Subject: Sheet manipulator for small fabricators

Hello,

We are a start-up that equips small sheet metal shops. Today two people carry each sheet from the pallet to the press brake or guillotine. We want a column-mounted, air-powered manipulator with a vacuum gripper, so that one person can lift a sheet, tilt it between flat and upright, and turn it a quarter turn. The first units go to paying users this year, then about 60 a year, built to order.

It must carry 70 kg. Sheets run from 2000 x 1000 mm down to 1250 x 500 mm, often oiled. They are picked flat from standard pallets 144 mm high and laid flat on tables up to 1.3 m. We need 2.2 m from the column to the middle of the gripper at every working height, and free turning round the column as often as the operator likes. Steering should take no more than 60 N at the handles, and the arm must stay where it is parked.

The shops have 6 bar compressed air but often no free electrical supply. The machine bolts to a concrete floor, on a footprint of at most 550 mm square, and stays under 3.7 m because cranes pass above. Small forklifts unload it, so keep it below 500 kg.

If the air fails, the sheet must stay gripped for at least five minutes, with a warning, and must not drop. The grip should be at least twice the load, also with the sheet upright. Please work to EN 13155 for the gripper.

Our build cost aim is 15,000 euros a unit. A steel fabrication and machining firm will make it. They will not pay for moulds, patterns or press tools at this volume, and one fitter assembles each machine. Users should be able to buy wearing parts from any industrial supplier.

Regards,
Head of product

**Design reasoning**

**What the arm has to carry**

1. The rated sheet weighs 70 x 9.81 = 687 N. I estimate 65 kg for the gripper, 43 kg for the forearm and 28 kg for the elbow head. Payload and gripper at 2.785 m load the column with 3.7 kN·m. The rest of the arm adds about 1.4, so I design for 5.1 kN·m.

2. An upright sheet hangs 215 mm beside the swivel axis, which makes 148 N·m. A rope balancer would swing under that. I choose a rigid parallelogram, which keeps the head level at every height.

**Reach and height under the crane**

3. The links are 1075 mm long, the elbow axis is 150 mm ahead of their pivots, and the forearm reaches 1560 mm. The arm swings from 44.5° down to 38° up, a lift of 1075 x (0.701 + 0.616) = 1415 mm. Reach is shortest at the bottom: 1075 x cos 44.5° + 1710 = 2477 mm.

4. The forearm ends in a gooseneck that drops to the swivel. With the long side upright, a centred sheet's top edge stands 188 mm above the swivel flange, but beside the neck's vertical leg and clear of it.

**Balancing without electricity**

5. Two air cylinders of 125 mm bore act on the main tube, the upper pulling and the lower pushing. Each bar gives 2405 N x 0.22 m / 1.075 m = 492 N at the gripper. The empty arm needs about 3.3 bar by estimate and the rated sheet 1.4 more, so 4.7 of the 6 bar.

6. One larger cylinder would be simpler. But the lower cylinder's lever falls 3.5% below the cosine at the bottom of the lift, which is 80 N on a 2.3 kN load and more than the allowed push. An upper one alone errs the other way by 2.5%, or 58 N, which leaves no room for friction. The pair stays within 0.6%, about 13 N.

**Joints that one hand can move**

7. At the elbow, 2.4 kN·m over bearings 162 mm apart loads each with 15 kN. Plain bushes at a friction of 0.1 would drag with about 90 N·m, or 58 N at the gripper. That uses nearly the whole allowance, so slew, elbow, swivel and link pivots run in taper roller bearings.

8. The slew spindle sees 5.1 kN·m at its 80 mm journal, about 100 MPa, and is of 42CrMo4. Air passes up its bore from a rotary union, so slewing has no end stop. A hatch in the column reaches the union.

9. Three disc brakes park the arm. Each caliper floats on two posts, so both linings bite. The slew brake gives 2 x 1700 N x 0.35 x 0.135 m = 160 N·m if friction is 0.35.

**Tubes where the load twists**

10. With the forearm out sideways, the main arm is twisted by up to 2.4 kN·m. A closed tube, 101.6 x 5 mm, takes it at 34 MPa. Welded tight, it also holds 6.9 litres of vacuum reserve.

11. The gooseneck tube, 80 x 5 mm, would see 115 MPa if it ran back to the elbow. A 90 mm square sleeve with 4 mm wall brings that to about 65 MPa.

12. The column is a 168 x 8 mm tube. Beside the hatch it sees about 50 MPa.

**Tilting and turning the sheet**

13. Two 63 mm cylinders of 160 mm stroke, a stock size, tilt the cradle by levers of 113 mm. Levers of 105 mm would need a stroke of 147 mm, which is made to order. The upright sheet needs 687 x 0.16 = 110 N·m, plus the frame's own weight. The cylinders push with 3740 N at 84 mm, or 315 N·m before seal losses. With the sheet flat their lever is 74 mm, which gives about 224 N·m when they pull, after a tenth for seals; a centred sheet then hangs under the axis and needs almost none. Piloted check valves in their ports hold the sheet if a hose bursts.

14. A quarter turn needs no gearing. Two compact cylinders of 80 mm stroke work a two-pin crank of 57 mm radius and give about 130 N·m at the ends, after a tenth for seals. A 55 mm crank would need 78 mm, which is no stock stroke. That holds a rated sheet gripped 150 mm off centre (103 N·m). A geared rotary drive would cost more and offer travel that nobody asked for.

15. The cradle hangs on four 16 mm rods. By estimate, still to be tested, a knock at 0.5 m/s bends them to about 410 MPa. S355 would yield, so they are tempered 42CrMo4.

**Holding an oiled sheet**

16. Four 165 mm cups with grooved treads are rated at 1060 N each at 60% vacuum, and 530 N sideways. That is 6.2 times the load flat and 3.1 times upright. Arms and cups slide between index holes, and the closest setting covers 1095 x 421 mm.

17. Below 60% vacuum a whistle sounds, but only while there is supply air: under 5 bar it is cut off to save the reservoir. Twice the upright load is still held at 39%. With 8.1 litres and an assumed leak of 0.15 l/min, that takes 8.1 x 0.21 / 0.15 = 11 minutes.

18. As the whistle needs supply air, a battery buzzer sits on the valve plate, facing the operator. It sounds while the cups hold over 10% vacuum and either the vacuum is under 60% or the supply under 5 bar. A 9 V battery of 500 mAh feeds its 20 mA for 500 / 20 = 25 hours. It also chirps at each pick while the vacuum builds, so a flat battery is noticed.

**Making 60 a year without tooling**

- Plates: laser-cut S355, welded. Flange faces, pivot bores and the turning ring's seat are machined after welding, because welding moves them.
- Link hubs: one plain bore right through, so both hubs of a link are bored in one holding. A bonded liner is the bearings' shoulder.
- Spindles, housings and pins: turned, with bearing fits ground or bored.
- Main tube, column and sleeve: sawn stock. The gooseneck is bent on a mandrel.
- Gripper frame: stainless tube and plate, unpainted because its parts slide. The cup sliders are aluminium bar.
- Cabinet and elbow cover: 1.5 mm sheet, laser-cut and folded.
- Bought: cylinders, bearings, seals, rod ends, valves, cups, plungers, hose chains and the buzzer.

**Order of assembly and service**

1. Level the column on four M16 anchors. Build the slew unit and bolt it in.
2. Add the mast, its brake, both links and the head.
3. Fit the limit rod, the lift cylinders and the air cabinet.
4. Lower the forearm into the head and set its lock nut. Add stop, brake and cover.
5. Bolt the swivel under the neck, then hang yoke, cradle, gripper frame and handles.
6. Run the hoses. The main bundle is clipped along the lower link, then passes through elbow spindle, forearm and swivel spindle.
7. Set the elbow axis plumb with the mast's jack screws, shim the brakes, set the balance and proof-load.

Slew, elbow and swivel have grease nipples. The cabinet door gives access to the lift's control valves. The buzzer's test button is pressed at the start of each shift, and its battery is changed every year.

**Check against the brief**

- 70 kg at 6 bar: met for the lift, at 4.7 bar with the estimated arm weight; the whole machine is still to be proof-loaded.
- Sheet sizes: met, down to 1095 x 421 mm.
- Pallet at 144 mm: met; the cups come down to 135 mm.
- Flat on a 1.3 m table: met, 1.55 m.
- Reach 2.2 m: met, 2.48 m to the swivel axis at the worst height, and 2.26 m to the gripper with an upright sheet turned inward.
- Tilt and quarter turn: met, 90° each.
- Free slewing: met.
- No electrical supply: met, all drives and controls run on air, and the buzzer on its own battery.
- Height 3.7 m: met, 3.29 m with the arm fully up.
- Footprint: met, 480 mm square.
- Bolting to concrete: not shown. With the load along the diagonal, one anchor is pulled by up to 5.1 / 0.594 = 8.6 kN; anchor type and depth have to be worked out for the floor.
- Mass: about 400 kg by estimate, to be weighed.
- Push of 60 N and parking: to be tested. With the air off, parking is missed once the reservoir is empty, because the brakes then let go.
- Grip of twice the load: met on the cups' rating, to be tested on oiled sheet.
- Five minutes without air: to be tested, 11 by estimate.
- Warning when the air fails: met by the battery buzzer, which sounds from 5 bar down and can run for 25 hours, against 11 minutes of grip. Whether it is heard in a loud shop is to be tested.
- No drop when the air fails: to be tested. A blocking valve and two stop valves trap the air in the lift cylinders.
- EN 13155: to be tested.
- Wearing parts from any supplier: met for bearings, seals, cups and the tilt and turn cylinders, with stock strokes of 160 and 80 mm; missed for the lift cylinders, whose stroke of 310 mm is made to order. A stock stroke of 320 mm must replace it, in low-friction cylinders of ISO 15552 size, with mounts, stops and lift balance worked out anew.
- No moulds, patterns or press tools: met. Assembly by one fitter: to be tested, with a hoist.
- Cost: not costed; parts, welding, machining and assembly must be priced against the 15,000 euros before release. Bought cylinders, the crank and welded laser-cut plate serve it.

Weak spots, all still open:

- There is no rod lock, so if a rated sheet is lost, the arm may rise about 0.25 m (estimate, to be tested). The upper lift cylinder needs a rod lock, and mounts that make room for it. The lock must clamp when a gripped sheet's vacuum collapses and let go once the air is down to the empty arm's pressure; the rise that remains has to be tested.
- The brakes are set by air and only park: at full reach the slew brake slips at about 58 N. Brake cylinders that a spring sets and air releases must replace them, with the holding torque worked out anew.
- The swivel's end stop is steel on steel, sized for a steady push and not for a fast swing. A polyurethane buffer must cushion it, and buffer, post and finger must be sized for the rated sheet's swing.
- At pallet height the grips are below 0.8 m, so the operator stoops. The handles need a second pair of grips, with controls in reach, above the yoke, unless the buyer, still to be asked, can have the pallets raised.

Open points, not yet in the model that follows:

- Rod lock, swivel stop, stock lift cylinders, spring-set brakes, higher grips and the choice of anchors: these hold up its release.

design.py (build123d, millimetres) builds the pieces and their assembly, and ends with product, the parts list, where each made piece names the folder of its shop programs. Its other words: bodies: what moves as one, the first standing still; joins: how the copies of a body hold; joints: a tree, each at 0 in the pose drawn; stops: copies that meet at the end of a range; loops: pins that close a linkage; springs: their two ends; cables: drawn only; order: each copy with the way it comes from, and how far; show: about six seconds of the product at work; stands: false if it is held, hung or bolted down; mounted: what a wall, door or bench holds; yearly: how many are made in a year; spec: the ratings, loads, sizes and flows of such a product; drives: what moves each axis; tools: tool points with their payload. Part 1 of 6:

FILE: design.py
"""Column-mounted pneumatic manipulator with a tilting and turning vacuum gripper for sheet metal."""

import math
from collections import defaultdict
from functools import cache
from typing import NamedTuple

from build123d import *


# ---- Pose ----
SLEW, LIFT, ELBOW, SWIVEL, ROCK, TILT = 207.5, 10, 132, 32.5, 2, 19

# ---- Axes ----
PIVOT_Z = 2405  # upper pivot of the parallelogram, over the floor
LINK_L, LINK_GAP = 1075, 140
LIFT_DOWN, LIFT_UP = 44.5, 38  # from level
ELBOW_X = 150  # elbow axis, ahead of the head's pivots
REACH, NECK_DROP = 1560, 544  # swivel flange, from the elbow axis and under the head's upper pivot
ROCK_DROP, ROCK_SWING = 256, 3
TILT_Y, TILT_DROP = 55, 556
SHEET_L, SHEET_W, SHEET_X, SHEET_Y = 2000, 1000, 20, 160
SHEET_T = 3
PAYLOAD_KG, AIR_BAR = 70, 6

WELD_GAP = 0.4  # on the diameter, where one piece is set into another for welding
UNDER = 0.04  # a slip fit, off the shaft's diameter
TIGHT = 0.03  # a bearing ring's press fit, in its seat or on its journal
LINER_PLAY = 0.06  # off a liner's diameter, in a bearing bore
PILOT_PLAY = 0.1  # off a spigot's diameter
ROOT_R = 1.2  # the fillet behind a spindle's upper bearing
PITCH = {4: 0.7, 5: 0.8, 6: 1, 8: 1.25, 10: 1.5, 12: 1.75, 16: 2}
CLEAR = {4: 4.5, 5: 5.5, 6: 6.6, 8: 9, 10: 11, 12: 13.5, 16: 18}
G18, G14, G38, G12 = (9.73, 0.907), (13.16, 1.337), (16.66, 1.337), (20.96, 1.814)  # ISO 228 pipe threads
# Taper roller bearings, ISO 355: bore, outside, width, inner ring, outer ring, grams of outer and inner
TAPERS = {"30216": (80, 140, 28.25, 26, 22, 528, 1072), "30214": (70, 125, 26.25, 24, 21, 412, 838),
          "32013": (65, 100, 23, 23, 17.5, 210, 420), "30210": (50, 90, 21.75, 20, 17, 178, 362),
          "32008": (40, 68, 19, 19, 14.5, 89, 181), "32006": (30, 55, 17, 17, 13, 56, 114)}
JOURNAL = {size: bore + TIGHT for size, (bore, *_) in TAPERS.items()}
SEAT = {size: outside - TIGHT for size, (_, outside, *_) in TAPERS.items()}
SHOULDER = {"30216": 124, "30214": 112, "32013": 90, "30210": 80, "32008": 60, "32006": 48}  # they clear the cage and leave the outer ring a rim for a drift
# Lock nuts DIN 981: outside, height, pitch, grams. Tab washers DIN 5406: outside, ring, thickness, tab's width, tab's depth, grams
LOCK_NUTS = {70: (92, 12, 2, 300), 50: (70, 11, 1.5, 140), 40: (58, 9, 1.5, 85)}
TAB_WASHERS = {70: (98, 85, 1.5, 8, 3.5, 32), 50: (74, 61, 1.25, 6, 2.5, 16), 40: (62, 50, 1.25, 6, 2.5, 12)}

# ---- Column ----
BASE_W, BASE_T, BASE_R, BASE_Z = 480, 25, 30, 30
ANCHOR_SQUARE, ANCHOR_L = 420, 85
BASE_TOP = BASE_Z + BASE_T
GUSSETS, GUSSET_T, GUSSET_H, GUSSET_ARCH = 8, 12, 230, 120
GUSSET_FOOT, CORNER_FOOT = (45, 100), (80, 146)  # heel and toe, from the column
COLUMN_D, COLUMN_TOP = 168, 1785
COLUMN_WALL, INLET_Z, INLET_D, INLET_TURN = 8, 1480, 25, 110
HATCH_Z, HATCH_W, HATCH_H, HATCH_SCREW, HATCH_ARC, HATCH_T = 1630, 70, 130, 80, 70, 2  # the way to the rotary union
FLANGE_D, FLANGE_T, FLANGE_PCD, FLANGE_BOLTS = 250, 19, 212, 8
COLUMN_L = COLUMN_TOP - FLANGE_T - BASE_TOP

# ---- Slew unit: the housing from the column's top, the spindle from the mast's foot ----
SLEW_OD, SLEW_H, SLEW_DISC_D, DISC_T = 170, 136, 300, 5
SLEW_SPIGOT, SLEW_DEPTH, SLEW_UPPER, SLEW_LOWER = 150, 100, 120, -80  # backs of the inner rings
SLEW_DISC_PCD, SLEW_COVER_PCD, SLEW_COVER_T, PEG_PCD = 156, 138, 5, 226
FOOT_Z, SPINDLE_PCD, SPINDLE_PILOT, SPINDLE_NOSE, SPINDLE_L = 1945, 90, 50, 23, 255
UNION_HOLE, UNION_HEX, UNION_DROP, TORQUE_R, TORQUE_D, TORQUE_L = 30, 30, 15, 45, 10, 25  # rotary union and its torque pin
SLEW_NIPPLE_Z = 60

# ---- Mast, from the upper pivot ----
FOOT_T, FOOT_L, FOOT_W = 24, 190, 244
MAST_TOP, MAST_LOW = 260, FOOT_Z + FOOT_T - PIVOT_Z
MAST_HALF_TOP, MAST_HALF_LOW, MAST_Y, MAST_T = 55, 85, 100, 15
MAST_OUT = MAST_Y + MAST_T
MAST_SLOT, MAST_SLOT_AT = (60, 15), (-26, MAST_LOW + 26)
MAST_LEAN = math.degrees(math.atan((MAST_HALF_LOW - MAST_HALF_TOP) / (MAST_TOP - MAST_LOW)))
RIB_T, RIB_W, RIB_FOOT, RIB_L = 10, 13, 30, 680
BACK_X, BACK_T, BACK_TOP, KEY_HOLE_Z = -82, 10, -20, -237
ANCHOR_Z, RETAINER_SQUARE = 220, 42  # cylinder trunnions
LEVEL_W, LEVEL_T, LEVEL_FLOAT = 52, 15, 36
JACK_X, JACK_W, JACK_T, JACK_Y = 34, 24, 25, 11
LIMIT_X, LIMIT_Y, LIMIT_Z, LIMIT_T, LIMIT_ROD_D, LIMIT_ROD_L = 140, 103, -205, 25, 16, 360
LIMIT_D, LIMIT_FLAT, LIMIT_STUB, STUD_D = 40, 13, 25, 32
LIMIT_BUFFER_D, LIMIT_BUFFER_L = 32, 63
LIMIT_RELIEF_D, LIMIT_RELIEF = 80, 7  # room for the buffer, in the bracket's inner face
LIMIT_SEAT = MAST_OUT + LIMIT_RELIEF
BOX_W, BOX_H, BOX_D, BOX_Z, BOX_T, DOOR_D, DOOR_GAP = 300, 310, 132, -184, 1.5, 18, 1
BOARD_W, BOARD_H, BOARD_T, BOARD_GAP = 264, 296, 2, 8
BOX_SCREWS = [(u, v) for u in (-80, 80) for v in (-135, 135)]  # across and up, seen from the door
BOX_WAYS = [(-62, 102), (-50, -125)]  # hoses through the cabinet's back
WAY_D = 36
LATCH_U, HINGE_V, HINGE_D, HINGE_L = 122, 100, 10, 50

# ---- Parallelogram ----
TUBE_D, TUBE_WALL, TUBE_TAIL, CAP_T = 101.6, 5, 45, 4
HUB_D, HUB_HALF, HUB_SEAT, PIN_D = 70, 85, 63, 30  # seat: the outer rings' backs
SPACER_D, SPACER_PLAY, PIVOT_SEAL_W = 45, 0.1, 4  # the spacers are faced to suit the welded fork
LUG_X, LUG_Z, LUG_Y, LUG_T, LUG_R, LUG_PIN = 785, 180, 19, 10, 27, 20
LUG_FOOT = round(math.sqrt((TUBE_D / 2) ** 2 - LUG_Y ** 2), 1) + 0.1
BAR_H, BAR_T, BAR_Y = 50, 15, 69
TIE_X, TIE_L, TIE_T = 965, 100, 6
CLIPS_X, BUNDLE_D = (250, 545, 850), 20
LIFT_BORE, LIFT_ROD, LIFT_CAP, LIFT_REAR, LIFT_FRONT, LIFT_COLLAR = 125, 25, 134, 110, 495, 530
LIFT_STROKE, LIFT_SHORTEST = 310, 631.2
BELLOWS_ROOT, BELLOWS_FOLDS, BELLOWS_END = 38.5, 18, 50
BELLOWS_SLANT, BELLOWS_WALL, BELLOWS_CUFFS = 11.5, 0.5, 22  # 436 long pulled flat and 40 solid, for 360 and 51 at the stroke's ends

# ---- Elbow head, from its upper pivot ----
CHEEK_Y, CHEEK_T, CHEEK_TOP = 87, 10, 92
CHEEK_OUT = CHEEK_Y + CHEEK_T
WEB_X, WEB_T, WEB_LOW, WEB_TOP, WEB_WINDOW = 62, 20, -76, 80, 80
HEAD_RIB_T, HEAD_RIBS, RIB_SCREW = 15, (76, -70), 5  # the ribs' outer faces, and the cover's screws in from them
ELBOW_OD, ELBOW_TOP, ELBOW_LOW, ELBOW_UPPER, ELBOW_LOWER = 120, 94, -82, 82, -79.75
COVER_X, COVER_Y, COVER_BEVEL, COVER_TOP, COVER_KNEE, COVER_T = 220, 75, 35, 86, -112, 1.5
COVER_TAIL, COVER_SLOPE, COVER_SCREW = 48, 31, 28
ELBOW_DISC_D, ELBOW_DISC_Z, ELBOW_DISC_PCD = 270, 96, 92
BRIDGE_X, BRIDGE_W, BRIDGE_LOW, BRIDGE_TOP, BRIDGE_T, BRIDGE_R = -33, 70, 42, 115, 8, 15
BRIDGE_NECK, BRIDGE_SCREWS = 46, [(-18, 57), (24, 57)]
BRIDGE_PLAY = 0.3  # beside each cheek, until the screws draw the legs in
BUFFER_X, BUFFER_D, BUFFER_H, BUFFER_PIN, BUFFER_LIFT = -10, 70, 40, 25, 8
ELBOW_SEAL_D, SHIELD_T, LINER_FLANGE = 75, 0.3, 10
NUB, CHEEK_VENT = (77, -66), (42, -42)

# ---- Forearm, from the elbow axis at the height of the upper pivot ----
FORE_Z, POST_D, POST_TOP, POST_BORE, POST_WINDOW = 165, 80, 217, 64, 50
SLEEVE_W, SLEEVE_WALL, SLEEVE_R, SLEEVE_L, NOTCH_W, NOTCH_L = 90, 4, 8, 925, 40, 40
SPLICE_T, PLUG_SLOT = 5, (30, 12)  # the plates that carry the gooseneck in the sleeve, and the plug weld over its tail
NECK_D, NECK_WALL, NECK_R, NECK_START = 80, 5, 320, 760
CONE_H, CONE_D, TOOL_FLANGE, TOOL_PCD, TOOL_SPIGOT, TOOL_T = 85, 62, 116, 100, 76, 10
NECK_RUN, NECK_FALL = REACH - NECK_START - NECK_R, FORE_Z + NECK_DROP - CONE_H - NECK_R

# ---- Swivel, from its flange ----
SWIVEL_NECK, SWIVEL_OD, SWIVEL_H, SWIVEL_FLANGE_T = 84, 94, 110, 14
SWIVEL_UPPER, SWIVEL_LOWER, SWIVEL_SHAFT, SWIVEL_BORE, SWIVEL_END = -14, -97, 50, 25, -282
SWIVEL_DISC_D, SWIVEL_DISC_PCD = 140, 81
WINDOW_Z, WINDOW_L = -152, 56
FINGER_Z, FINGER_T, FINGER_R, FINGER_TIP = -62, 8, 92, 2
STOP_R, STOP_TURN, STOP_D, STOP_CAP, STOP_PIN, STOP_TOP, STOP_CAP_H = 97, 232, 22, 18, 14, -45, 38
SWIVEL_NIPPLE_Z = -47

# ---- Brake calipers, from the disc's near face ----
LINING_T, PAD_GAP, JAW_T, JAW_FOOT, ANVIL_T, SHELF_T = 2.5, 0.5, 5, 6, 8, 12
BRAKE_BASE, FLOAT_ROOM = -70, 5  # the cylinder's rear face; the room between foot and shelf
GUIDE_D, GUIDE_TIP, GUIDE_COLLAR, GUIDE_COLLAR_T, GUIDE_PLAY = 16, 12, 22, 2, 0.2
SPRING_WIRE, SPRING_D, SPRING_COILS, SPRING_FREE, SPRING_L = 1.4, 15.5, 5, 36, 25  # 30 N each as fitted
ANVIL_Z = DISC_T + PAD_GAP + LINING_T
SHIM_T = 2  # under each guide post: peeled or doubled, it sets the pad gap on a shelf that is welded up to 2 mm out
GUIDE_H = FLOAT_ROOM + JAW_FOOT - BRAKE_BASE  # from the posts' feet to the disc
CALIPER_H = GUIDE_H + SHIM_T  # from the shelf
SHELF_Z = -SWIVEL_H - DISC_T - CALIPER_H - SHELF_T  # the swivel shelf's underside


class Brake(NamedTuple):
    """An ISO 21287 cylinder with 5 mm of stroke, its pad, and where its caliper's guide posts stand."""
    bore: int
    e: float
    length: int
    wh: int
    tg: float
    screw: int
    rod: int
    thread: int
    pad: int
    pad_in: int
    guide_x: int
    guide_y: int
    newtons: int  # at 6 bar, less seals and return spring


ARM_BRAKE = Brake(63, 75.5, 54, 8, 56.5, 8, 16, 10, 28, 15, 50, 28, 1700)  # slew and elbow
SWIVEL_BRAKE = Brake(40, 54.5, 50, 7, 38, 6, 12, 8, 20, 11, 40, 18, 680)

# ---- Yoke, from the rock pin ----
YOKE_HALF, YOKE_FRONT, YOKE_REAR, YOKE_Z, YOKE_T = 284, -55, 75, -24, 10
YOKE_TOP = YOKE_Z + YOKE_T
YOKE_RIB_Y, YOKE_RIB_T, ROCK_PIN, KEEPER_Z = 45, 10, 16, 16
PANEL_T, PANEL_LOW, PANEL_LIP, PANEL_SCREW, GAUGE_AT, GAUGE_D = 2, -106, 55, (131, -6), (100, -54), 40
VALVE_HALF, VALVE_TOP, VALVE_T, VALVE_SCREWS, LAMP_AT = 150, 129, 4, (-120, -45, 45, 120), (103, 108)
RATING_PLATE, RATING_AT, LEGEND_W, LABEL_T = (42, 26), (167, 1), 23, 0.8
ALARM_AT, ALARM_BOX, ALARM_SCREWS, ALARM_INLET = (-127, 101), (44, 54, 40), 40, (-14, 2)  # battery buzzer; the inlet is in its back
SIDE_X, FORK_GAP, FORK_T = 206, 22, 6  # tilt cylinders and their forks
TOP_PIN, EYE_PIN = (-25, -44), 16
TIE_ROD_D, TIE_ROD_TOP, ROD_CLAMP_Z = 16, 3, -398
SOCKET_D, SOCKET_L, TIE_STUD = 26, 50, 12  # each rod's plain shank stands in a socket, and only the stud above it is threaded
TIE_ROD_X = FORK_GAP / 2 + FORK_T + 3 + 10.5  # a washer and half a rod end's ball outside the cheek
TIE_ROD_L = TIE_ROD_TOP + TILT_DROP - 40
TILT_BORE, TILT_E, TILT_BODY, TILT_EYE, TILT_WH, GUARD_D, GUARD_T = 63, 75, 281, 32, 37, 52, 4  # ISO 15552
TILT_STROKE, TILT_SET = 160, 1.02  # the whole stroke runs from flat to upright, with the rod end set so far out
TILT_SHORTEST = TILT_EYE + TILT_BODY + TILT_WH + TILT_SET + 8 + GUARD_T + 64
HANDLE_X, HANDLE_Z, HANDLE_D, HANDLE_R = 258, -42, 20, 30
HANDLE_REAR, HANDLE_Y, HANDLE_LOW, GRIP_D, GRIP_L = 35, -230, -545, 26, 471
HANDLE_CLAMPS, GRIP_CLAMPS = (-28, 16), (-172, -497)
CONTROL_Y, CONTROL_T, BUTTONS_AT, LEVER_AT = -190, 10, (201, -310), (183, -432)
CONTROL_BUNDLE, STRAP_W, STRAP_T, STRAP_HOSE, BUNDLE_STRAP, LEG_STRAPS = 14, 16, 1.5, (12, -12), -213, (-160, -382)
YOKE_WAY, YOKE_WAY_D, YOKE_NOTCH = (66, 26), 30, 62  # the hoses' ways through the yoke plate
TANK_AT, TANK_D, TANK_L, TANK_FEET = (28, -16, -66), 73, 205, 150  # vacuum tank
SLICE_LOW, SLICE_H, SLICE_T, SLICE_SCREW = 26, 48, 26, 33  # the flat valves behind the valve plate

# ---- Cradle and H-frame, from the tilt axis ----
CRADLE_Y, CRADLE_T, CRADLE_HALF, LEVER = 30, 12, 228, (-85, -75)
RING_ID, RING_OD, RING_W, RING_LIP = 110, 160, 20, 148  # crossed roller ring
RING_PLAY, RING_NIP = 0.02, 0.2  # its rings slip into place, and stand so far proud to be clamped
LAND_D, LAND_DEPTH, RECESS_DEPTH = 240, 1, 2.5  # the housing's land and the ring's seat, milled in the welded cradle
RING_Y = CRADLE_Y + RECESS_DEPTH
HOUSING_D, HOUSING_H, HOUSING_FLANGE, HOUSING_FLATS, HOUSING_BOLTS = 190, 25, 6, (200, 192), (178, 122)
LIGHT_X, LIGHT_STEP, LIGHT_D = 106, 34, 12  # three holes on each side of the housing
TURN_PIN, TURN_Y, CRANK_AT, CRANK_D, CRANK_T, CRANK_PCD, HOSE_BORE = (48, 267), -45, 40, 120, 10, 86, 36
TURN_BORE, TURN_STROKE, TURN_E, TURN_BODY, TURN_WH = 63, 2 * CRANK_AT, 75.5, 129, 8  # ISO 21287
TURN_EYE, TURN_EYE_W, TURN_EYE_PIN, EYE_SCREWS = 32, 21, 16, 56.5  # ISO 15552 MP6 rear eye
TURN_SET = 2.12  # the rod ends are set so far out, and both pistons run into their cushions together at each end
TURN_SHORTEST = TURN_EYE + TURN_BODY + TURN_WH + TURN_SET + 6 + 50
BEAM_Y, BEAM_T, BEAM_PLATE, BEAM_PILOT, BEAM_SCREWS = 48, 6, (300, 140), 50, (66, 30)
BEAM_Z, SQUARE, SQUARE_WALL, SQUARE_R, INNER = 44, 40, 2, 3, 35
BEAM_MID = BEAM_Y + BEAM_T + SQUARE / 2
BEAM_FROM, BEAM_TO, BEAM_LOCK, ARM_FROM, ARM_TO, ARM_STEP = -150, 350, 81, -100, 486, 50
DIAL_X, DIAL_D, DIAL_T, DIAL_SLOT, DIAL_CLAMP = 470, 104, 5, 39, 48
CUP_X, CUP_Z, CUP_D, CUP_DISC, CUP_H, CUP_PORT = 515, 208, 165, 110, 30, 38
CROSS_Y, CROSS_L, SLOT_W, SLOT_FROM, SLOT_TO, CROSS_LOCK = BEAM_MID - INNER / 2, 480, 21, 70, 228, 110
SLIDER_FROM, SLIDER_TO, SLIDER_STEP = 100, 226, 20
BOSS_D, BOSS_H, PLUNGER_PIN, PLUNGER_HOLE, PLUNGER_TRAVEL = 18, 15, 5, 6.2, 5
ARM_IN, ARM_OUT = 1, 3  # holes that the arms are set in and out by
TOW_X, TOW_D, TOW_SLOT = -64, 10, 11  # the bush on the arm's tail that stops it and tows the hose chain
CHAIN_BEND, CHAIN_END, CHAIN_R, CHAIN_PITCH, CHAIN_W, CHAIN_H, CHAIN_WALL, CHAIN_LUG, CHAIN_OFF = -120, 24, 30, 16, 26, 20, 3, 10, 5

X, Y, Z = Vector(1, 0, 0), Vector(0, 1, 0), Vector(0, 0, 1)
LOW, HIGH = (Align.CENTER, Align.CENTER, Align.MIN), (Align.CENTER, Align.CENTER, Align.MAX)


# ======== Sketch and hole helpers ========

def polar(r, degrees):
    return r * math.cos(math.radians(degrees)), r * math.sin(math.radians(degrees))


def circle_of(pcd, count, start=0.0):
    return [polar(pcd / 2, start + 360 * k / count) for k in range(count)]


def corners(w, h):
    return [(a * w / 2, b * h / 2) for a in (-1, 1) for b in (-1, 1)]


def symmetric(half):
    """An outline from its right half, listed from the bottom up."""
    return [*half, *((-p[0], *p[1:]) for p in reversed(half) if p[0])]


def face_of(turns):
    """A face from (way in, middle of the arc or None, way out) at each corner."""
    edges = []
    for (a, mid, b), after in zip(turns, turns[1:] + turns[:1]):
        if mid is not None:
            edges.append(Edge.make_three_point_arc(a, mid, b))
        if (after[0] - b).length > 1e-6:
            edges.append(Edge.make_line(b, after[0]))
    face = Face(Wire(edges))
    return face if face.normal_at().Z > 0 else -face


def rounded(points):
    """A polygon of (x, y) or (x, y, corner radius)."""
    turns = []
    for before, p, after in zip(points[-1:] + points[:-1], points, points[1:] + points[:1]):
        at = Vector(p[:2])
        u, v = (Vector(before[:2]) - at).normalized(), (Vector(after[:2]) - at).normalized()
        half, r = math.acos(u.dot(v)) / 2, p[2] if len(p) > 2 else 0
        turns.append((at + u * r / math.tan(half), at + (u + v).normalized() * (r / math.sin(half) - r), at + v * r / math.tan(half)) if r else (at, None, at))
    return face_of(turns)


def belt(circles):
    """An outline drawn anticlockwise round (x, y, radius): hollow where the radius is negative, sharp where it is 0."""
    normals = [math.degrees(math.atan2(b[1] - a[1], b[0] - a[0]) - math.acos((a[2] - b[2]) / math.dist(a[:2], b[:2])))
               for a, b in zip(circles, circles[1:] + circles[:1])]
    turns = []
    for (x, y, r), into, out in zip(circles, normals[-1:] + normals[:-1], normals):
        sweep = (out - into) % 360 if r > 0 else -((into - out) % 360)
        a, mid, b = (Vector(x, y) + Vector(polar(r, into + sweep * k / 2)) for k in range(3))
        turns.append((a, mid if r else None, b))
    return face_of(turns)


def folded(path, t, r):
    """The section of a sheet whose outer face follows path anticlockwise, bent at the inner radius r."""
    points = [Vector(p) for p in path]
    inward = [Z.cross(b - a).normalized() for a, b in zip(points, points[1:])]
    inner = [p + (a + b) * t / (1 + a.dot(b)) for p, a, b in zip(points, inward[:1] + inward, inward + inward[-1:])]
    ends = (0, len(path) - 1)
    return rounded([(p.X, p.Y, 0 if k in ends else r + t) for k, p in enumerate(points)]
                   + [(p.X, p.Y, 0 if k in ends else r) for k, p in reversed(list(enumerate(inner)))])


def chamfered(profile):
    """(radius, z, corner radius) round a turned section that is listed as (diameter, z), (diameter, z, chamfer) or (diameter, z, -fillet)."""
    spots, out = [Vector(p[0] / 2, p[1]) for p in profile], []
    for k, p in enumerate(profile):
        near, edge = (spots[k - 1], spots[(k + 1) % len(spots)]), p[2] if len(p) > 2 else 0
        out += [(spots[k] + (q - spots[k]).normalized() * edge, 0) for q in near] if edge > 0 else [(spots[k], -edge)]
    return [(p.X, p.Y, r) for p, r in out]


def section(profile):
    return rounded(chamfered(profile))


class Bore(NamedTuple):
    """A machined hole. kind: drill, tap, ream, bore or sink. depth: of the full diameter or the thread."""
    kind: str
    at: tuple
    along: tuple
    d: float
    depth: float
    blind: bool = False
    pitch: float = 0

    @property
    def core(self):
        return round((self.d - self.pitch) * 20) / 20

    @property
    def drilled(self):
        return self.depth + 3 * self.pitch * self.blind


def tapped(at, along, d, depth, blind=False, pitch=None):
    return Bore("tap", tuple(at), tuple(along), d, depth, blind, pitch or PITCH[d])


def through(kind, points, d, t, pitch=None):
    """Holes down through a plate of thickness t."""
    return [tapped((x, y, t), -Z, d, t, pitch=pitch) if kind == "tap" else Bore(kind, (x, y, t), tuple(-Z), d, t) for x, y in points]


def tapped_ends(length, d, depth):
    return [tapped((0, 0, 0), Z, d, depth, True), tapped((0, 0, length), -Z, d, depth, True)]


def grease_way(radius, z, wall):
    """For an M6 nipple on a housing's +y side."""
    return [Bore("drill", (0, radius, z), tuple(-Y), 5, wall + 0.5), tapped((0, radius, z), -Y, 6, 8, True)]


SINK_D = 11.3  # for ISO 10642 M5


def machine(bores):
    """Cuts these holes in the part that is being built."""
    for b in bores:
        with Locations(Plane(b.at, z_dir=b.along)):
            Cylinder(b.d / 2, b.depth, align=LOW, mode=Mode.SUBTRACT)
            if b.kind == "sink":
                Cone(SINK_D / 2, b.d / 2, (SINK_D - b.d) / 2, align=LOW, mode=Mode.SUBTRACT)
            if b.blind:
                Cylinder(b.core / 2, b.drilled, align=LOW, mode=Mode.SUBTRACT)
                with Locations((0, 0, b.drilled)):
                    Cone(b.core / 2, 0, 0.3 * b.core, align=LOW, mode=Mode.SUBTRACT)


def cut_circles(points, d):
    with Locations(*points):
        Circle(d / 2, mode=Mode.SUBTRACT)


def turned(profile, bores=()):
    """A piece turned about z, with its drilled holes."""
    with BuildPart() as part:
        with BuildSketch(Plane.XZ):
            add(section(profile))
        revolve(axis=Axis.Z)
        machine(bores)
    return part.part


class Keyway(NamedTuple):
    """For a tab washer, on a spindle's +x side: a slot about the spindle's end, of which one half cuts."""
    d: int
    end: float
    length: float
    width: float
    depth: float


def tab_keyway(d, end, seat):
    width, depth = TAB_WASHERS[d][3:5]
    return Keyway(d, end, 2 * (abs(seat - end) + 4), width + 1, depth + 0.5)


def cut_keyway(way):
    """Cuts it in the part that is being built."""
    slot = Plane.YZ.offset(way.d / 2 - way.depth) * Pos(0, way.end) * belt([(0, s * (way.length - way.width) / 2, way.width / 2) for s in (1, -1)])
    extrude(slot, amount=way.depth + 1, dir=X, mode=Mode.SUBTRACT)


def ring_plate(outside, inside, t, holes=(), d=0, bores=()):
    """A flat ring with a pattern of cut holes."""
    with BuildPart() as part:
        with BuildSketch():
            Circle(outside / 2)
            cut_circles([(0, 0)], inside)
            if holes:
                cut_circles(holes, d)
        extrude(amount=t)
        machine(bores)
    return part.part


def bush(outside, inside, length, edge=0.3):
    return [(inside, 0, edge), (outside, 0, edge), (outside, length, edge), (inside, length, edge)]


def pin(d, length, edge=1):
    return [(0, 0), (d, 0, edge), (d, length, edge), (0, length)]


# ======== Column and slew unit ========

BASE_HOLES = through("drill", corners(ANCHOR_SQUARE, ANCHOR_SQUARE) + circle_of(ANCHOR_SQUARE, 4), CLEAR[16], BASE_T)
COLUMN_HOLES = [Bore("drill", (COLUMN_D / 2, 0, INLET_Z - BASE_TOP), tuple(-X), INLET_D, COLUMN_WALL + 3),
                *(tapped((COLUMN_D / 2, 0, HATCH_Z - BASE_TOP + s * HATCH_SCREW), -X, 6, COLUMN_WALL + 0.5) for s in (1, -1))]
FLANGE_HOLES = through("drill", circle_of(FLANGE_PCD, FLANGE_BOLTS, 180 / FLANGE_BOLTS), CLEAR[12], FLANGE_T)


@cache
def make_base_plate():
    with BuildPart() as part:
        with BuildSketch():
            RectangleRounded(BASE_W, BASE_W, BASE_R)
            cut_circles([(0, 0)], 40)  # drains the column
        extrude(amount=BASE_T)
        machine(BASE_HOLES)
    return part.part


def gusset(heel, toe):
    """A strut that arches over the column's seam."""
    with BuildPart() as part:
        with BuildSketch():
            add(rounded([(heel, 0), (toe, 0), (toe, 22, 20), (34, GUSSET_H, 26), (0, GUSSET_H), (0, GUSSET_ARCH)]))
        extrude(amount=GUSSET_T)
    return part.part


@cache
def make_gusset():
    return gusset(*GUSSET_FOOT)


@cache
def make_corner_gusset():
    return gusset(*CORNER_FOOT)


@cache
def make_column():
    with BuildPart() as part:
        with BuildSketch():
            Circle(COLUMN_D / 2)
            cut_circles([(0, 0)], COLUMN_D - 2 * COLUMN_WALL)
        extrude(amount=COLUMN_L)
        with BuildSketch(Plane.YZ):
            with Locations((0, HATCH_Z - BASE_TOP)):
                SlotOverall(HATCH_H, HATCH_W, rotation=90)
        extrude(amount=COLUMN_D, mode=Mode.SUBTRACT)
        machine(COLUMN_HOLES)
    return part.part


HATCH_L, HATCH_R = 2 * HATCH_SCREW + 24, 8


@cache
def make_column_hatch():
    with BuildPart() as part:
        with BuildSketch(Plane.XZ):
            with Locations(((COLUMN_D + HATCH_T) / 2, 0)):
                Rectangle(HATCH_T, HATCH_L)
        revolve(axis=Axis.Z, revolution_arc=HATCH_ARC)
        fillet(part.edges().group_by(SortBy.LENGTH)[0], HATCH_R)
        middle = Vector(polar(1, HATCH_ARC / 2))
        machine(Bore("drill", middle * (COLUMN_D / 2 + HATCH_T) + Z * s * HATCH_SCREW, -middle, CLEAR[6], 2 * HATCH_T) for s in (1, -1))
    return part.part


@cache
def make_column_flange():  # faced and bored after welding
    return ring_plate(FLANGE_D, SLEW_SPIGOT, FLANGE_T, bores=FLANGE_HOLES)


@cache
def make_housing_flange():
    return ring_plate(FLANGE_D, SLEW_OD + WELD_GAP, FLANGE_T, bores=FLANGE_HOLES)


SLEW_SEATS = SLEW_UPPER - TAPERS["30216"][2], SLEW_LOWER + TAPERS["30214"][2]
SLEW_HOUSING = [(SEAT["30214"], -SLEW_DEPTH, 1), (SLEW_SPIGOT - PILOT_PLAY, -SLEW_DEPTH, 1), (SLEW_SPIGOT - PILOT_PLAY, 0), (SLEW_OD, 0, 0.5), (SLEW_OD, SLEW_H, 1),
                (SEAT["30216"], SLEW_H, 1), (SEAT["30216"], SLEW_SEATS[0]), (SHOULDER["30216"], SLEW_SEATS[0], 0.5), (SHOULDER["30216"], SLEW_SEATS[1] + 20),
                (SHOULDER["30214"], SLEW_SEATS[1] + 20), (SHOULDER["30214"], SLEW_SEATS[1], 0.5), (SEAT["30214"], SLEW_SEATS[1])]
SLEW_HOUSING_HOLES = ([tapped((*p, SLEW_H), -Z, 5, 10, True) for p in circle_of(SLEW_DISC_PCD, 6)]
                      + [tapped((*p, -SLEW_DEPTH), Z, 5, 10, True) for p in circle_of(SLEW_COVER_PCD, 4, 45)]
                      + grease_way(SLEW_OD / 2, SLEW_NIPPLE_Z, (SLEW_OD - SHOULDER["30216"]) / 2))


@cache
def make_slew_housing():
    return turned(SLEW_HOUSING, SLEW_HOUSING_HOLES)


SLEW_RINGS = COLUMN_TOP + SLEW_UPPER - FOOT_Z, COLUMN_TOP + SLEW_LOWER - FOOT_Z
SLEW_SPINDLE = [(19.15, -SPINDLE_L), (70, -SPINDLE_L, 1.5), (70, SLEW_RINGS[1]), (67, SLEW_RINGS[1]), (67, SLEW_RINGS[1] + 4),
                (JOURNAL["30214"], SLEW_RINGS[1] + 4), (JOURNAL["30214"], SLEW_RINGS[1] + 32), (76, SLEW_RINGS[1] + 32, 1), (76, SLEW_RINGS[0] - 30),
                (JOURNAL["30216"], SLEW_RINGS[0] - 30, 1), (JOURNAL["30216"], SLEW_RINGS[0], -ROOT_R),
                (94, SLEW_RINGS[0]), (94, SLEW_RINGS[0] + 2), (110, SLEW_RINGS[0] + 2, 1.5), (110, -20), (140, -20, 1), (140, 0, 1),
                (SPINDLE_PILOT - PILOT_PLAY, 0), (SPINDLE_PILOT - PILOT_PLAY, SPINDLE_NOSE, 1), (19.15, SPINDLE_NOSE)]
SLEW_SPINDLE_THREADS = [(70, 2, -SPINDLE_L, SLEW_RINGS[1])]
SLEW_KEYWAY = tab_keyway(70, -SPINDLE_L, SLEW_RINGS[1])
SLEW_SPINDLE_HOLES = ([tapped((*p, 0), -Z, 12, 24, True) for p in circle_of(SPINDLE_PCD, 8, 22.5)]
                      + [tapped((0, 0, SPINDLE_NOSE), -Z, G12[0], 16, pitch=G12[1]), tapped((0, 0, -SPINDLE_L), Z, G12[0], 16, pitch=G12[1])])


@cache
def make_slew_spindle():  # its bore is the air's way up
    with BuildPart() as part:
        with BuildSketch(Plane.XZ):
            add(section(SLEW_SPINDLE))
        revolve(axis=Axis.Z)
        cut_keyway(SLEW_KEYWAY)
        machine(SLEW_SPINDLE_HOLES)
    return part.part


SLEW_DISC_HOLES = through("sink", circle_of(SLEW_DISC_PCD, 6), CLEAR[5], DISC_T)
SLEW_COVER_HOLES = (through("tap", [(TORQUE_R, 0)], 6, SLEW_COVER_T)
                    + through("drill", circle_of(SLEW_COVER_PCD, 4, 45), CLEAR[5], SLEW_COVER_T))


@cache
def make_slew_disc():
    return ring_plate(SLEW_DISC_D, 142, DISC_T, circle_of(PEG_PCD, 12), 11, SLEW_DISC_HOLES)


@cache
def make_slew_cover():
    return ring_plate(SLEW_SPIGOT - 1, UNION_HOLE, SLEW_COVER_T, bores=SLEW_COVER_HOLES)


# ======== Mast ========

FOOT_HOLES = through("bore", [(0, 0)], SPINDLE_PILOT, FOOT_T) + through("drill", circle_of(SPINDLE_PCD, 8, 22.5), CLEAR[12], FOOT_T)
RETAINERS = [(x, z + ANCHOR_Z * s) for s in (1, -1) for x, z in corners(RETAINER_SQUARE, RETAINER_SQUARE)]
LEVEL_LOCK = -0.68 * LINK_GAP
MAST_SIDE_HOLES = (through("bore", [(0, ANCHOR_Z), (0, -ANCHOR_Z)], 47, MAST_T)  # H7 for a 6204
                   + through("bore", [(0, 0)], PIN_D, MAST_T) + through("tap", RETAINERS, 6, MAST_T) + through("tap", [(0, LEVEL_LOCK)], 8, MAST_T))
BACK_HOLES = through("tap", [(u, v + BOX_Z) for u, v in BOX_SCREWS], 6, BACK_T)
LEVEL_HOLES = through("bore", [(0, 0), (0, -LINK_GAP)], PIN_D, LEVEL_T)
JACK_HOLES = [tapped((JACK_W, 0, JACK_Y), -X, 12, JACK_W)]
LIMIT_BRACKET_HOLES = through("ream", [(LIMIT_X, LIMIT_Z)], LIMIT_STUB, LIMIT_T - LIMIT_RELIEF)


@cache
def make_mast_foot():  # faced and bored after welding
    with BuildPart() as part:
        with BuildSketch():
            RectangleRounded(FOOT_L, FOOT_W, 12)
        extrude(amount=FOOT_T)
        machine(FOOT_HOLES)
    return part.part


@cache
def make_mast_side():
    with BuildPart() as part:
        with BuildSketch():
            add(rounded(symmetric([(MAST_HALF_LOW, MAST_LOW), (MAST_HALF_TOP, MAST_TOP, 10)])))
            cut_circles([(0, -LINK_GAP)], LEVEL_FLOAT)  # the lower pin floats here
            with Locations(MAST_SLOT_AT):
                RectangleRounded(*MAST_SLOT, 3, mode=Mode.SUBTRACT)
        extrude(amount=MAST_T)
        machine(MAST_SIDE_HOLES)
    return part.part


@cache
def make_mast_rib():
    with BuildPart() as part:
        with BuildSketch():
            add(rounded([(0, 0), (RIB_FOOT, 0), (RIB_FOOT, 30, 40), (RIB_W, 200, 200), (RIB_W, RIB_L, 6), (0, RIB_L)]))
        extrude(amount=RIB_T)
    return part.part


@cache
def make_mast_back():
    with BuildPart() as part:
        with BuildSketch():
            add(rounded(symmetric([(MAST_Y, MAST_LOW), (MAST_Y, BACK_TOP)])))
            cut_circles([(u, v + BOX_Z) for u, v in BOX_WAYS], WAY_D)
            cut_circles([(0, KEY_HOLE_Z)], 20)  # lets a key reach the lower trunnion's set screw
        extrude(amount=BACK_T)
        machine(BACK_HOLES)
    return part.part


SLEW_PAD, ELBOW_PAD, SWIVEL_PAD = SLEW_DISC_D / 2 - ARM_BRAKE.pad_in, ELBOW_DISC_D / 2 - ARM_BRAKE.pad_in, SWIVEL_DISC_D / 2 - SWIVEL_BRAKE.pad_in


def guides(brake):
    return [(brake.guide_x, s * brake.guide_y) for s in (1, -1)]


def jaw_back(brake):
    return brake.guide_x + GUIDE_COLLAR / 2 + 2


def on_shelf(points, at, turn):
    """A caliper's points on its shelf: its pad is at at, and its x is turned so far."""
    return [tuple(Vector(at) + Vector(p).rotate(Axis.Z, turn))[:2] for p in points]


def cut_head_room(brake, at):
    """Under the brake cylinder's screws, in the sketch that is being built."""
    cut_circles(on_shelf(corners(brake.tg, brake.tg), at, 0), 2 * brake.screw + 2)


SLEW_SHELF_HOLES = through("drill", on_shelf(guides(ARM_BRAKE), (-SLEW_PAD, 0), 180), CLEAR[10], SHELF_T)


@cache
def make_slew_shelf():
    back = -SLEW_PAD - jaw_back(ARM_BRAKE)
    with BuildPart() as part:
        with BuildSketch():
            add(rounded([(BACK_X, -60), (BACK_X, 60), (back, 44, 8), (back, -44, 8)]))
            cut_head_room(ARM_BRAKE, (-SLEW_PAD, 0))
        extrude(amount=SHELF_T)
        machine(SLEW_SHELF_HOLES)
    return part.part


@cache
def make_level_plate():
    with BuildPart() as part:
        with BuildSketch():
            add(rounded(symmetric([(LEVEL_W / 2, -LINK_GAP - 28, 6), (LEVEL_W / 2, LEVEL_W / 2, 22)])))
            cut_circles([(0, LEVEL_LOCK)], 11)
        extrude(amount=LEVEL_T)
        machine(LEVEL_HOLES)
    return part.part


@cache
def make_jack_block():
    with BuildPart() as part:
        with BuildSketch():
            with Locations((JACK_W / 2, 0)):
                RectangleRounded(JACK_W, JACK_W, 2)
        extrude(amount=JACK_T)
        machine(JACK_HOLES)
    return part.part


@cache
def make_limit_bracket():
    with BuildPart() as part:
        with BuildSketch():
            with Locations((LIMIT_X - 35, LIMIT_Z)):
                RectangleRounded(120, 60, 8)
        extrude(amount=LIMIT_T)
        with Locations((LIMIT_X, LIMIT_Z, LIMIT_T)):
            Hole(LIMIT_RELIEF_D / 2, LIMIT_RELIEF)
        machine(LIMIT_BRACKET_HOLES)
    return part.part


LIMIT_DRUM = 31
LIMIT_EYE, LIMIT_END = LIMIT_DRUM - LIMIT_SEAT + LIMIT_Y, LIMIT_DRUM + LIMIT_T - LIMIT_RELIEF + 0.8
LIMIT_SWIVEL = [(0, 0), (LIMIT_D, 0, 1), (LIMIT_D, LIMIT_DRUM, 0.5), (LIMIT_STUB - 0.08, LIMIT_DRUM), (LIMIT_STUB - 0.08, LIMIT_END, 0.5), (0, LIMIT_END)]
LIMIT_SWIVEL_HOLES = [tapped((0, 0, LIMIT_END), -Z, 10, 17, True), Bore("drill", (LIMIT_D / 2, 0, LIMIT_EYE), tuple(-X), LIMIT_ROD_D + 0.5, LIMIT_D)]


@cache
def make_limit_swivel():  # the buffer lands on its flat
    with BuildPart() as part:
        with BuildSketch(Plane.XZ):
            add(section(LIMIT_SWIVEL))
        revolve(axis=Axis.Z)
        split(bisect_by=Plane.YZ.offset(-LIMIT_FLAT))
        machine(LIMIT_SWIVEL_HOLES)
    return part.part


LIMIT_ROD = pin(LIMIT_ROD_D, LIMIT_ROD_L, 1.2)
LIMIT_ROD_THREADS = [(16, 1.5, 0, 160), (16, 1.5, LIMIT_ROD_L, LIMIT_ROD_L - 38)]


@cache
def make_limit_rod():
    return turned(LIMIT_ROD)


# Cabinet pieces: x across and y up as seen from the door, z from the mast toward the door.
BOX_PATH = [(-BOX_W / 2, BOX_D), (-BOX_W / 2, 0), (BOX_W / 2, 0), (BOX_W / 2, BOX_D)]
# Fittings in the top (1) and the floor (-1): across, from the back, and their thread
BOX_OUTLETS = {"upper cylinder": (1, -70, 34, G12), "safety": (1, 84, 36, G14), "slew brake": (-1, -68, 30, G14),
               "exhaust": (-1, 4, 108, G12), "bleed": (-1, -112, 100, G14), "drain": (-1, -103, 33.5, G14)}


class AirUnit(NamedTuple):
    """A bought valve, filter or tank: its block, the bonnet above it (or bowl below), its ports, its places on the plate, and its gauge."""
    w: float
    h: float
    depth: float
    d: float
    length: float
    ports: int
    places: list
    dial: float = 0


# What the cabinet holds
AIR_UNITS = {"Air filter": AirUnit(56, 40, 44, 36, -60, 6, [(-103, -40)]), "Reservoir": AirUnit(56, 36, 50, 98, -198, 4, [(84, 100)]),
             "Precision regulator": AirUnit(60, 40, 40, 34, 42, 2, [(2, 85), (-100, 12)], 24), "Trim block": AirUnit(48, 36, 40, 44, 34, 4, [(-42, 10)]),
             "Selector valve": AirUnit(44, 36, 34, 20, 16, 4, [(10, 15)]), "Set-down valve": AirUnit(44, 36, 34, 22, 14, 4, [(-109, 97)]),
             "Volume booster": AirUnit(60, 44, 56, 56, 20, 3, [(2, -50)]), "Blocking valve": AirUnit(44, 36, 44, 22, 16, 4, [(-50, -50)]),
             "Metering valve": AirUnit(56, 34, 34, 0, 0, 4, [(4, -90)]), "Dump valve": AirUnit(56, 18, 34, 0, 0, 2, [(4, -117)]),
             "Supply monitor": AirUnit(56, 18, 34, 0, 0, 3, [(4, -137)])}


def unit_screws(w):
    return [(-w / 2 + 10, 0), (w / 2 - 10, 0)]


@cache
def make_cabinet_shell():
    with BuildPart() as part:
        with BuildSketch(Plane.XZ):
            add(folded(BOX_PATH, BOX_T, BOX_T))
        extrude(amount=BOX_H / 2 - BOX_T, both=True)
        with BuildSketch():
            with Locations(*BOX_SCREWS):
                Circle(CLEAR[6] / 2)
            with Locations(*BOX_WAYS):
                Circle(WAY_D / 2)
        extrude(amount=BOX_T, mode=Mode.SUBTRACT)
    return part.part


def cabinet_lid(side):
    with BuildPart() as part:
        with BuildSketch():
            add(rounded(symmetric([(BOX_W / 2, 0, 2 * BOX_T), (BOX_W / 2, BOX_D)])))
            for end, u, w, (d, _) in BOX_OUTLETS.values():
                if end == side:
                    cut_circles([(u, w)], round(d + 0.8))
        extrude(amount=BOX_T)
    return part.part


@cache
def make_cabinet_end():
    return cabinet_lid(1)


@cache
def make_cabinet_floor():
    return cabinet_lid(-1)


CATCH_W, CATCH_H = 14, 60


@cache
def make_door_catch():
    with BuildPart() as part:
        with BuildSketch():
            add(rounded([(0, -CATCH_H / 2), (0, CATCH_H / 2), (-CATCH_W, CATCH_H / 2, 5), (-CATCH_W, -CATCH_H / 2, 5)]))
        extrude(amount=BOX_T)
    return part.part


DOOR_RELIEF = 2 * BOX_T + 0.5


@cache
def make_cabinet_door():
    with BuildPart() as part:
        for plane, w, h in ((Plane.XZ, BOX_W, BOX_H), (Plane.YZ, BOX_H, BOX_W)):
            with BuildSketch(plane):
                add(folded([(-w / 2, DOOR_D), (-w / 2, 0), (w / 2, 0), (w / 2, DOOR_D)], BOX_T, BOX_T))
            extrude(amount=h / 2 - DOOR_RELIEF, both=True)
        with Locations((-LATCH_U, 0)):
            Hole(9.6)
    return part.part


@cache
def make_mounting_plate():
    with BuildPart() as part:
        with BuildSketch():
            RectangleRounded(BOARD_W, BOARD_H, 8)
            cut_circles(BOX_SCREWS, CLEAR[6])
            cut_circles(BOX_WAYS, WAY_D)
            cut_circles([(u + a, v) for unit in AIR_UNITS.values() for u, v in unit.places for a, _ in unit_screws(unit.w)], CLEAR[5])
        extrude(amount=BOARD_T)
    return part.part


# ======== Parallelogram ========

@cache
def make_arm_tube():
    with BuildPart() as part:
        with BuildSketch(Plane.YZ.offset(-TUBE_TAIL)):
            Circle(TUBE_D / 2)
            cut_circles([(0, 0)], TUBE_D - 2 * TUBE_WALL)
        extrude(amount=LINK_L + 2 * TUBE_TAIL)
        with BuildSketch(Plane.XZ):
            with Locations((0, 0), (LINK_L, 0)):
                Circle((HUB_D + WELD_GAP) / 2)
            with Locations((LIMIT_X, 0)):
                Circle((STUD_D + WELD_GAP) / 2)
        extrude(amount=TUBE_D, both=True, mode=Mode.SUBTRACT)
    return part.part


ARM_CAP_HOLES = through("tap", [(0, 0)], G18[0], CAP_T, pitch=G18[1])


@cache
def make_arm_cap():  # its port vents the tube for welding; welded tight, the tube is the vacuum reserve
    with BuildPart() as part:
        with BuildSketch():
            Circle((TUBE_D - WELD_GAP) / 2 - TUBE_WALL)
        extrude(amount=CAP_T)
        machine(ARM_CAP_HOLES)
    return part.part


# One plain bore takes both outer rings, so that both hubs of a welded link are bored in one holding; a bonded liner is the rings' shoulder.
PIVOT_HUB = [(SEAT["32006"], -HUB_HALF, 1), (HUB_D, -HUB_HALF, 1), (HUB_D, HUB_HALF, 1), (SEAT["32006"], HUB_HALF, 1)]
HUB_LINER = bush(SEAT["32006"] - LINER_PLAY, SHOULDER["32006"], 2 * HUB_SEAT, 0.5)


@cache
def make_pivot_hub():
    return turned(PIVOT_HUB)


@cache
def make_hub_liner():
    return turned(HUB_LINER)


RING_BACK = HUB_SEAT + TAPERS["32006"][2]


RING_FRONT = HUB_SEAT + 0.3
# Between the inner rings, faced to leave them 0.02 of end play when the pin's screws are tight; its collar keeps it in line for the pin.
PIVOT_SLEEVE = [(PIN_D + 1, -RING_FRONT, 0.5), (36, -RING_FRONT, 0.3), (36, -20), (SHOULDER["32006"] - 0.4, -20, 0.5), (SHOULDER["32006"] - 0.4, 20, 0.5), (36, 20),
                (36, RING_FRONT, 0.3), (PIN_D + 1, RING_FRONT, 0.5)]


def pivot_spacer(to):
    """From the inner ring's back to the cheek, with a lead-in for the fork; the hub's seal runs on it and keeps it in place."""
    length = to - RING_BACK - SPACER_PLAY
    return [(PIN_D + 0.2, 0, 0.5), (SPACER_D, 0, 1), (SPACER_D, length, 1.5), (PIN_D + 0.2, length, 1)]


HEAD_SPACER, MAST_SPACER = pivot_spacer(CHEEK_Y), pivot_spacer(MAST_Y)
HEAD_PIN_L, MAST_PIN_L, LUG_PIN_L = (2 * half - 0.4 for half in (CHEEK_OUT, MAST_OUT + LEVEL_T, LUG_Y + LUG_T))
HEAD_PIN, HEAD_PIN_HOLES = pin(PIN_D - UNDER, HEAD_PIN_L), tapped_ends(HEAD_PIN_L, 12, 21)
MAST_PIN, MAST_PIN_HOLES = pin(PIN_D - UNDER, MAST_PIN_L), tapped_ends(MAST_PIN_L, 12, 21)
LIFT_PIN, LIFT_PIN_HOLES = pin(LUG_PIN - UNDER, LUG_PIN_L), tapped_ends(LUG_PIN_L, 10, 17)
LUG_SPACER = bush(26, LUG_PIN + 0.2, LUG_Y - 12.8)
TRUNNION_FLOAT = 1  # end room for each bearing in the welded mast
JOURNAL_Y = MAST_OUT - 14 - TRUNNION_FLOAT
TRUNNION = [(0, -MAST_OUT), (20, -MAST_OUT, 1), (20, -JOURNAL_Y), (27, -JOURNAL_Y), (PIN_D - UNDER, 3 - JOURNAL_Y), (PIN_D - UNDER, JOURNAL_Y - 3),
            (27, JOURNAL_Y), (20, JOURNAL_Y), (20, MAST_OUT, 1), (0, MAST_OUT)]
STUD_FROM = -51  # through both walls of the tube
STUD_L = LIMIT_Y - 10.5 - STUD_FROM
LIMIT_STUD = [(0, 0), (STUD_D, 0, 1), (STUD_D, STUD_L - 8), (21, STUD_L - 2), (21, STUD_L), (0, STUD_L)]
LIMIT_STUD_HOLES = [tapped((0, 0, STUD_L), -Z, 16, 28, True)]
LUG_HOLES = through("ream", [(0, LUG_Z)], LUG_PIN, LUG_T)


def end_washer(d, outside, t):
    """Countersunk for an ISO 10642 screw."""
    sink = round(2.26 * d, 1)
    return [(CLEAR[d], 0), (outside, 0, 0.3), (outside, t, 1), (sink, t), (CLEAR[d], t - (sink - CLEAR[d]) / 2)]


END_WASHERS = {"Pivot washer": (12, 38, 8), "Lug washer": (10, 32, 7)}  # screw, outside, thickness
PIVOT_WASHER, LUG_WASHER = (end_washer(*sizes) for sizes in END_WASHERS.values())


@cache
def make_pivot_washer():
    return turned(PIVOT_WASHER)


@cache
def make_lug_washer():
    return turned(LUG_WASHER)

@cache
def make_head_spacer():
    return turned(HEAD_SPACER)


@cache
def make_mast_spacer():
    return turned(MAST_SPACER)


@cache
def make_pivot_sleeve():
    return turned(PIVOT_SLEEVE)


@cache
def make_head_pin():
    return turned(HEAD_PIN, HEAD_PIN_HOLES)


@cache
def make_mast_pin():
    return turned(MAST_PIN, MAST_PIN_HOLES)


@cache
def make_lift_pin():
    return turned(LIFT_PIN, LIFT_PIN_HOLES)


@cache
def make_lug_spacer():
    return turned(LUG_SPACER)


@cache
def make_trunnion_shaft():
    return turned(TRUNNION)


@cache
def make_limit_stud():
    return turned(LIMIT_STUD, LIMIT_STUD_HOLES)


@cache
def make_upper_lug():
    with BuildPart() as part:
        with BuildSketch():
            add(belt([(-85, LUG_FOOT, 0), (10, LUG_FOOT, 0), (38, 108, -45), (0, LUG_Z, LUG_R), (30, 88, 104)]))
        extrude(amount=LUG_T)
        machine(LUG_HOLES)
    return part.part


@cache
def make_lower_lug():
    with BuildPart() as part:
        with BuildSketch():
            add(belt([(-80, LUG_FOOT, 0), (12, LUG_FOOT, 0), (0, LUG_Z, LUG_R), (-20, 92, 60)]))
        extrude(amount=LUG_T)
        machine(LUG_HOLES)
    return part.part


CLIP_SCREW = 16
LINK_BAR_HOLES = [tapped((x, BAR_H / 2, BAR_T / 2), -Y, 5, 10, True) for x in CLIPS_X] + through("drill", [(CLIPS_X[-1], 0)], 6, BAR_T)


@cache
def make_link_bar():
    with BuildPart() as part:
        with BuildSketch():
            with Locations((LINK_L / 2, 0)):
                Rectangle(LINK_L - 54, BAR_H)
            cut_circles([(0, 0), (LINK_L, 0)], HUB_D + 0.2)
        extrude(amount=BAR_T)
        machine(LINK_BAR_HOLES)
    return part.part


@cache
def make_link_tie():
    with BuildPart() as part:
        with BuildSketch():
            Rectangle(TIE_L, 2 * BAR_Y)
            cut_circles([(0, 0)], INLET_D)  # for the brake's hose
        extrude(amount=TIE_T)
    return part.part


# ======== Elbow head ========

CHEEK_HOLES = (through("bore", [(0, 0), (0, -LINK_GAP)], PIN_D, CHEEK_T) + through("drill", [CHEEK_VENT], 5, CHEEK_T) + through("tap", BRIDGE_SCREWS, 8, CHEEK_T)
               + through("drill", [NUB], CLEAR[6], CHEEK_T))
WEB_HOLES = [tapped((s * CHEEK_Y, NUB[1], NUB[0] - WEB_X), -X * s, 6, 13, True) for s in (1, -1)]
HEAD_RIB_HOLES = [tapped((COVER_X - COVER_T, y, RIB_SCREW), -X, 5, 8.5, True) for y in (-COVER_SCREW, COVER_SCREW)]
ELBOW_SEATS = ELBOW_UPPER - TAPERS["32013"][2], ELBOW_LOWER + TAPERS["30210"][2]
ELBOW_STEP = ELBOW_SEATS[0] - LINER_FLANGE
# Both seats are bored from above in one holding. The liner hangs on the step between them and is the shoulder of both outer rings.
ELBOW_HOUSING = [(SEAT["30210"], ELBOW_LOW, 1), (ELBOW_OD, ELBOW_LOW, 1), (ELBOW_OD, ELBOW_TOP, 1), (SEAT["32013"], ELBOW_TOP, 1),
                 (SEAT["32013"], ELBOW_STEP), (SEAT["30210"], ELBOW_STEP, 0.5)]
ELBOW_HOUSING_HOLES = grease_way(ELBOW_OD / 2, 0, (ELBOW_OD - SEAT["30210"]) / 2)
LINER_D, LINER_HEAD, LINER_WAIST = SEAT["30210"] - LINER_PLAY, SEAT["32013"] - LINER_PLAY, 86
ELBOW_LINER = [(SHOULDER["30210"], ELBOW_SEATS[1], 0.5), (LINER_D, ELBOW_SEATS[1], 0.5), (LINER_D, -5), (LINER_WAIST, -5), (LINER_WAIST, 5), (LINER_D, 5),
               (LINER_D, ELBOW_STEP), (LINER_HEAD, ELBOW_STEP, 0.5), (LINER_HEAD, ELBOW_SEATS[0], 0.5), (SHOULDER["32013"], ELBOW_SEATS[0]),
               (SHOULDER["32013"], ELBOW_STEP + LINER_FLANGE / 2), (SHOULDER["30210"], ELBOW_STEP + LINER_FLANGE / 2)]
ELBOW_LINER_HOLES = [Bore("drill", (0, LINER_WAIST / 2, 0), tuple(-Y), 5, (LINER_WAIST - SHOULDER["30210"]) / 2 + 0.5)]
ELBOW_SHELF_HOLES = through("drill", on_shelf(guides(ARM_BRAKE), (ELBOW_X, -ELBOW_PAD), -90), CLEAR[10], SHELF_T)


@cache
def make_head_cheek():
    front = WEB_X + WEB_T
    with BuildPart() as part:
        with BuildSketch():
            add(belt([(0, -LINK_GAP, 42), (NUB[0], NUB[1] - 4, 12), (front + 4, NUB[1] + 18, -4), (front - 6, WEB_TOP - 2, 6),
                      (58, CHEEK_TOP - 8, 8), (-10, CHEEK_TOP - 12, 12), (-2, 0, 40)]))
        extrude(amount=CHEEK_T)
        machine(CHEEK_HOLES)
    return part.part


@cache
def make_head_web():  # the arm tube's tail swings in its window
    with BuildPart() as part:
        with BuildSketch():
            add(rounded(symmetric([(CHEEK_Y, WEB_LOW), (CHEEK_Y, WEB_TOP)])))
            cut_circles([(0, 0)], WEB_WINDOW)
        extrude(amount=WEB_T)
        machine(WEB_HOLES)
    return part.part
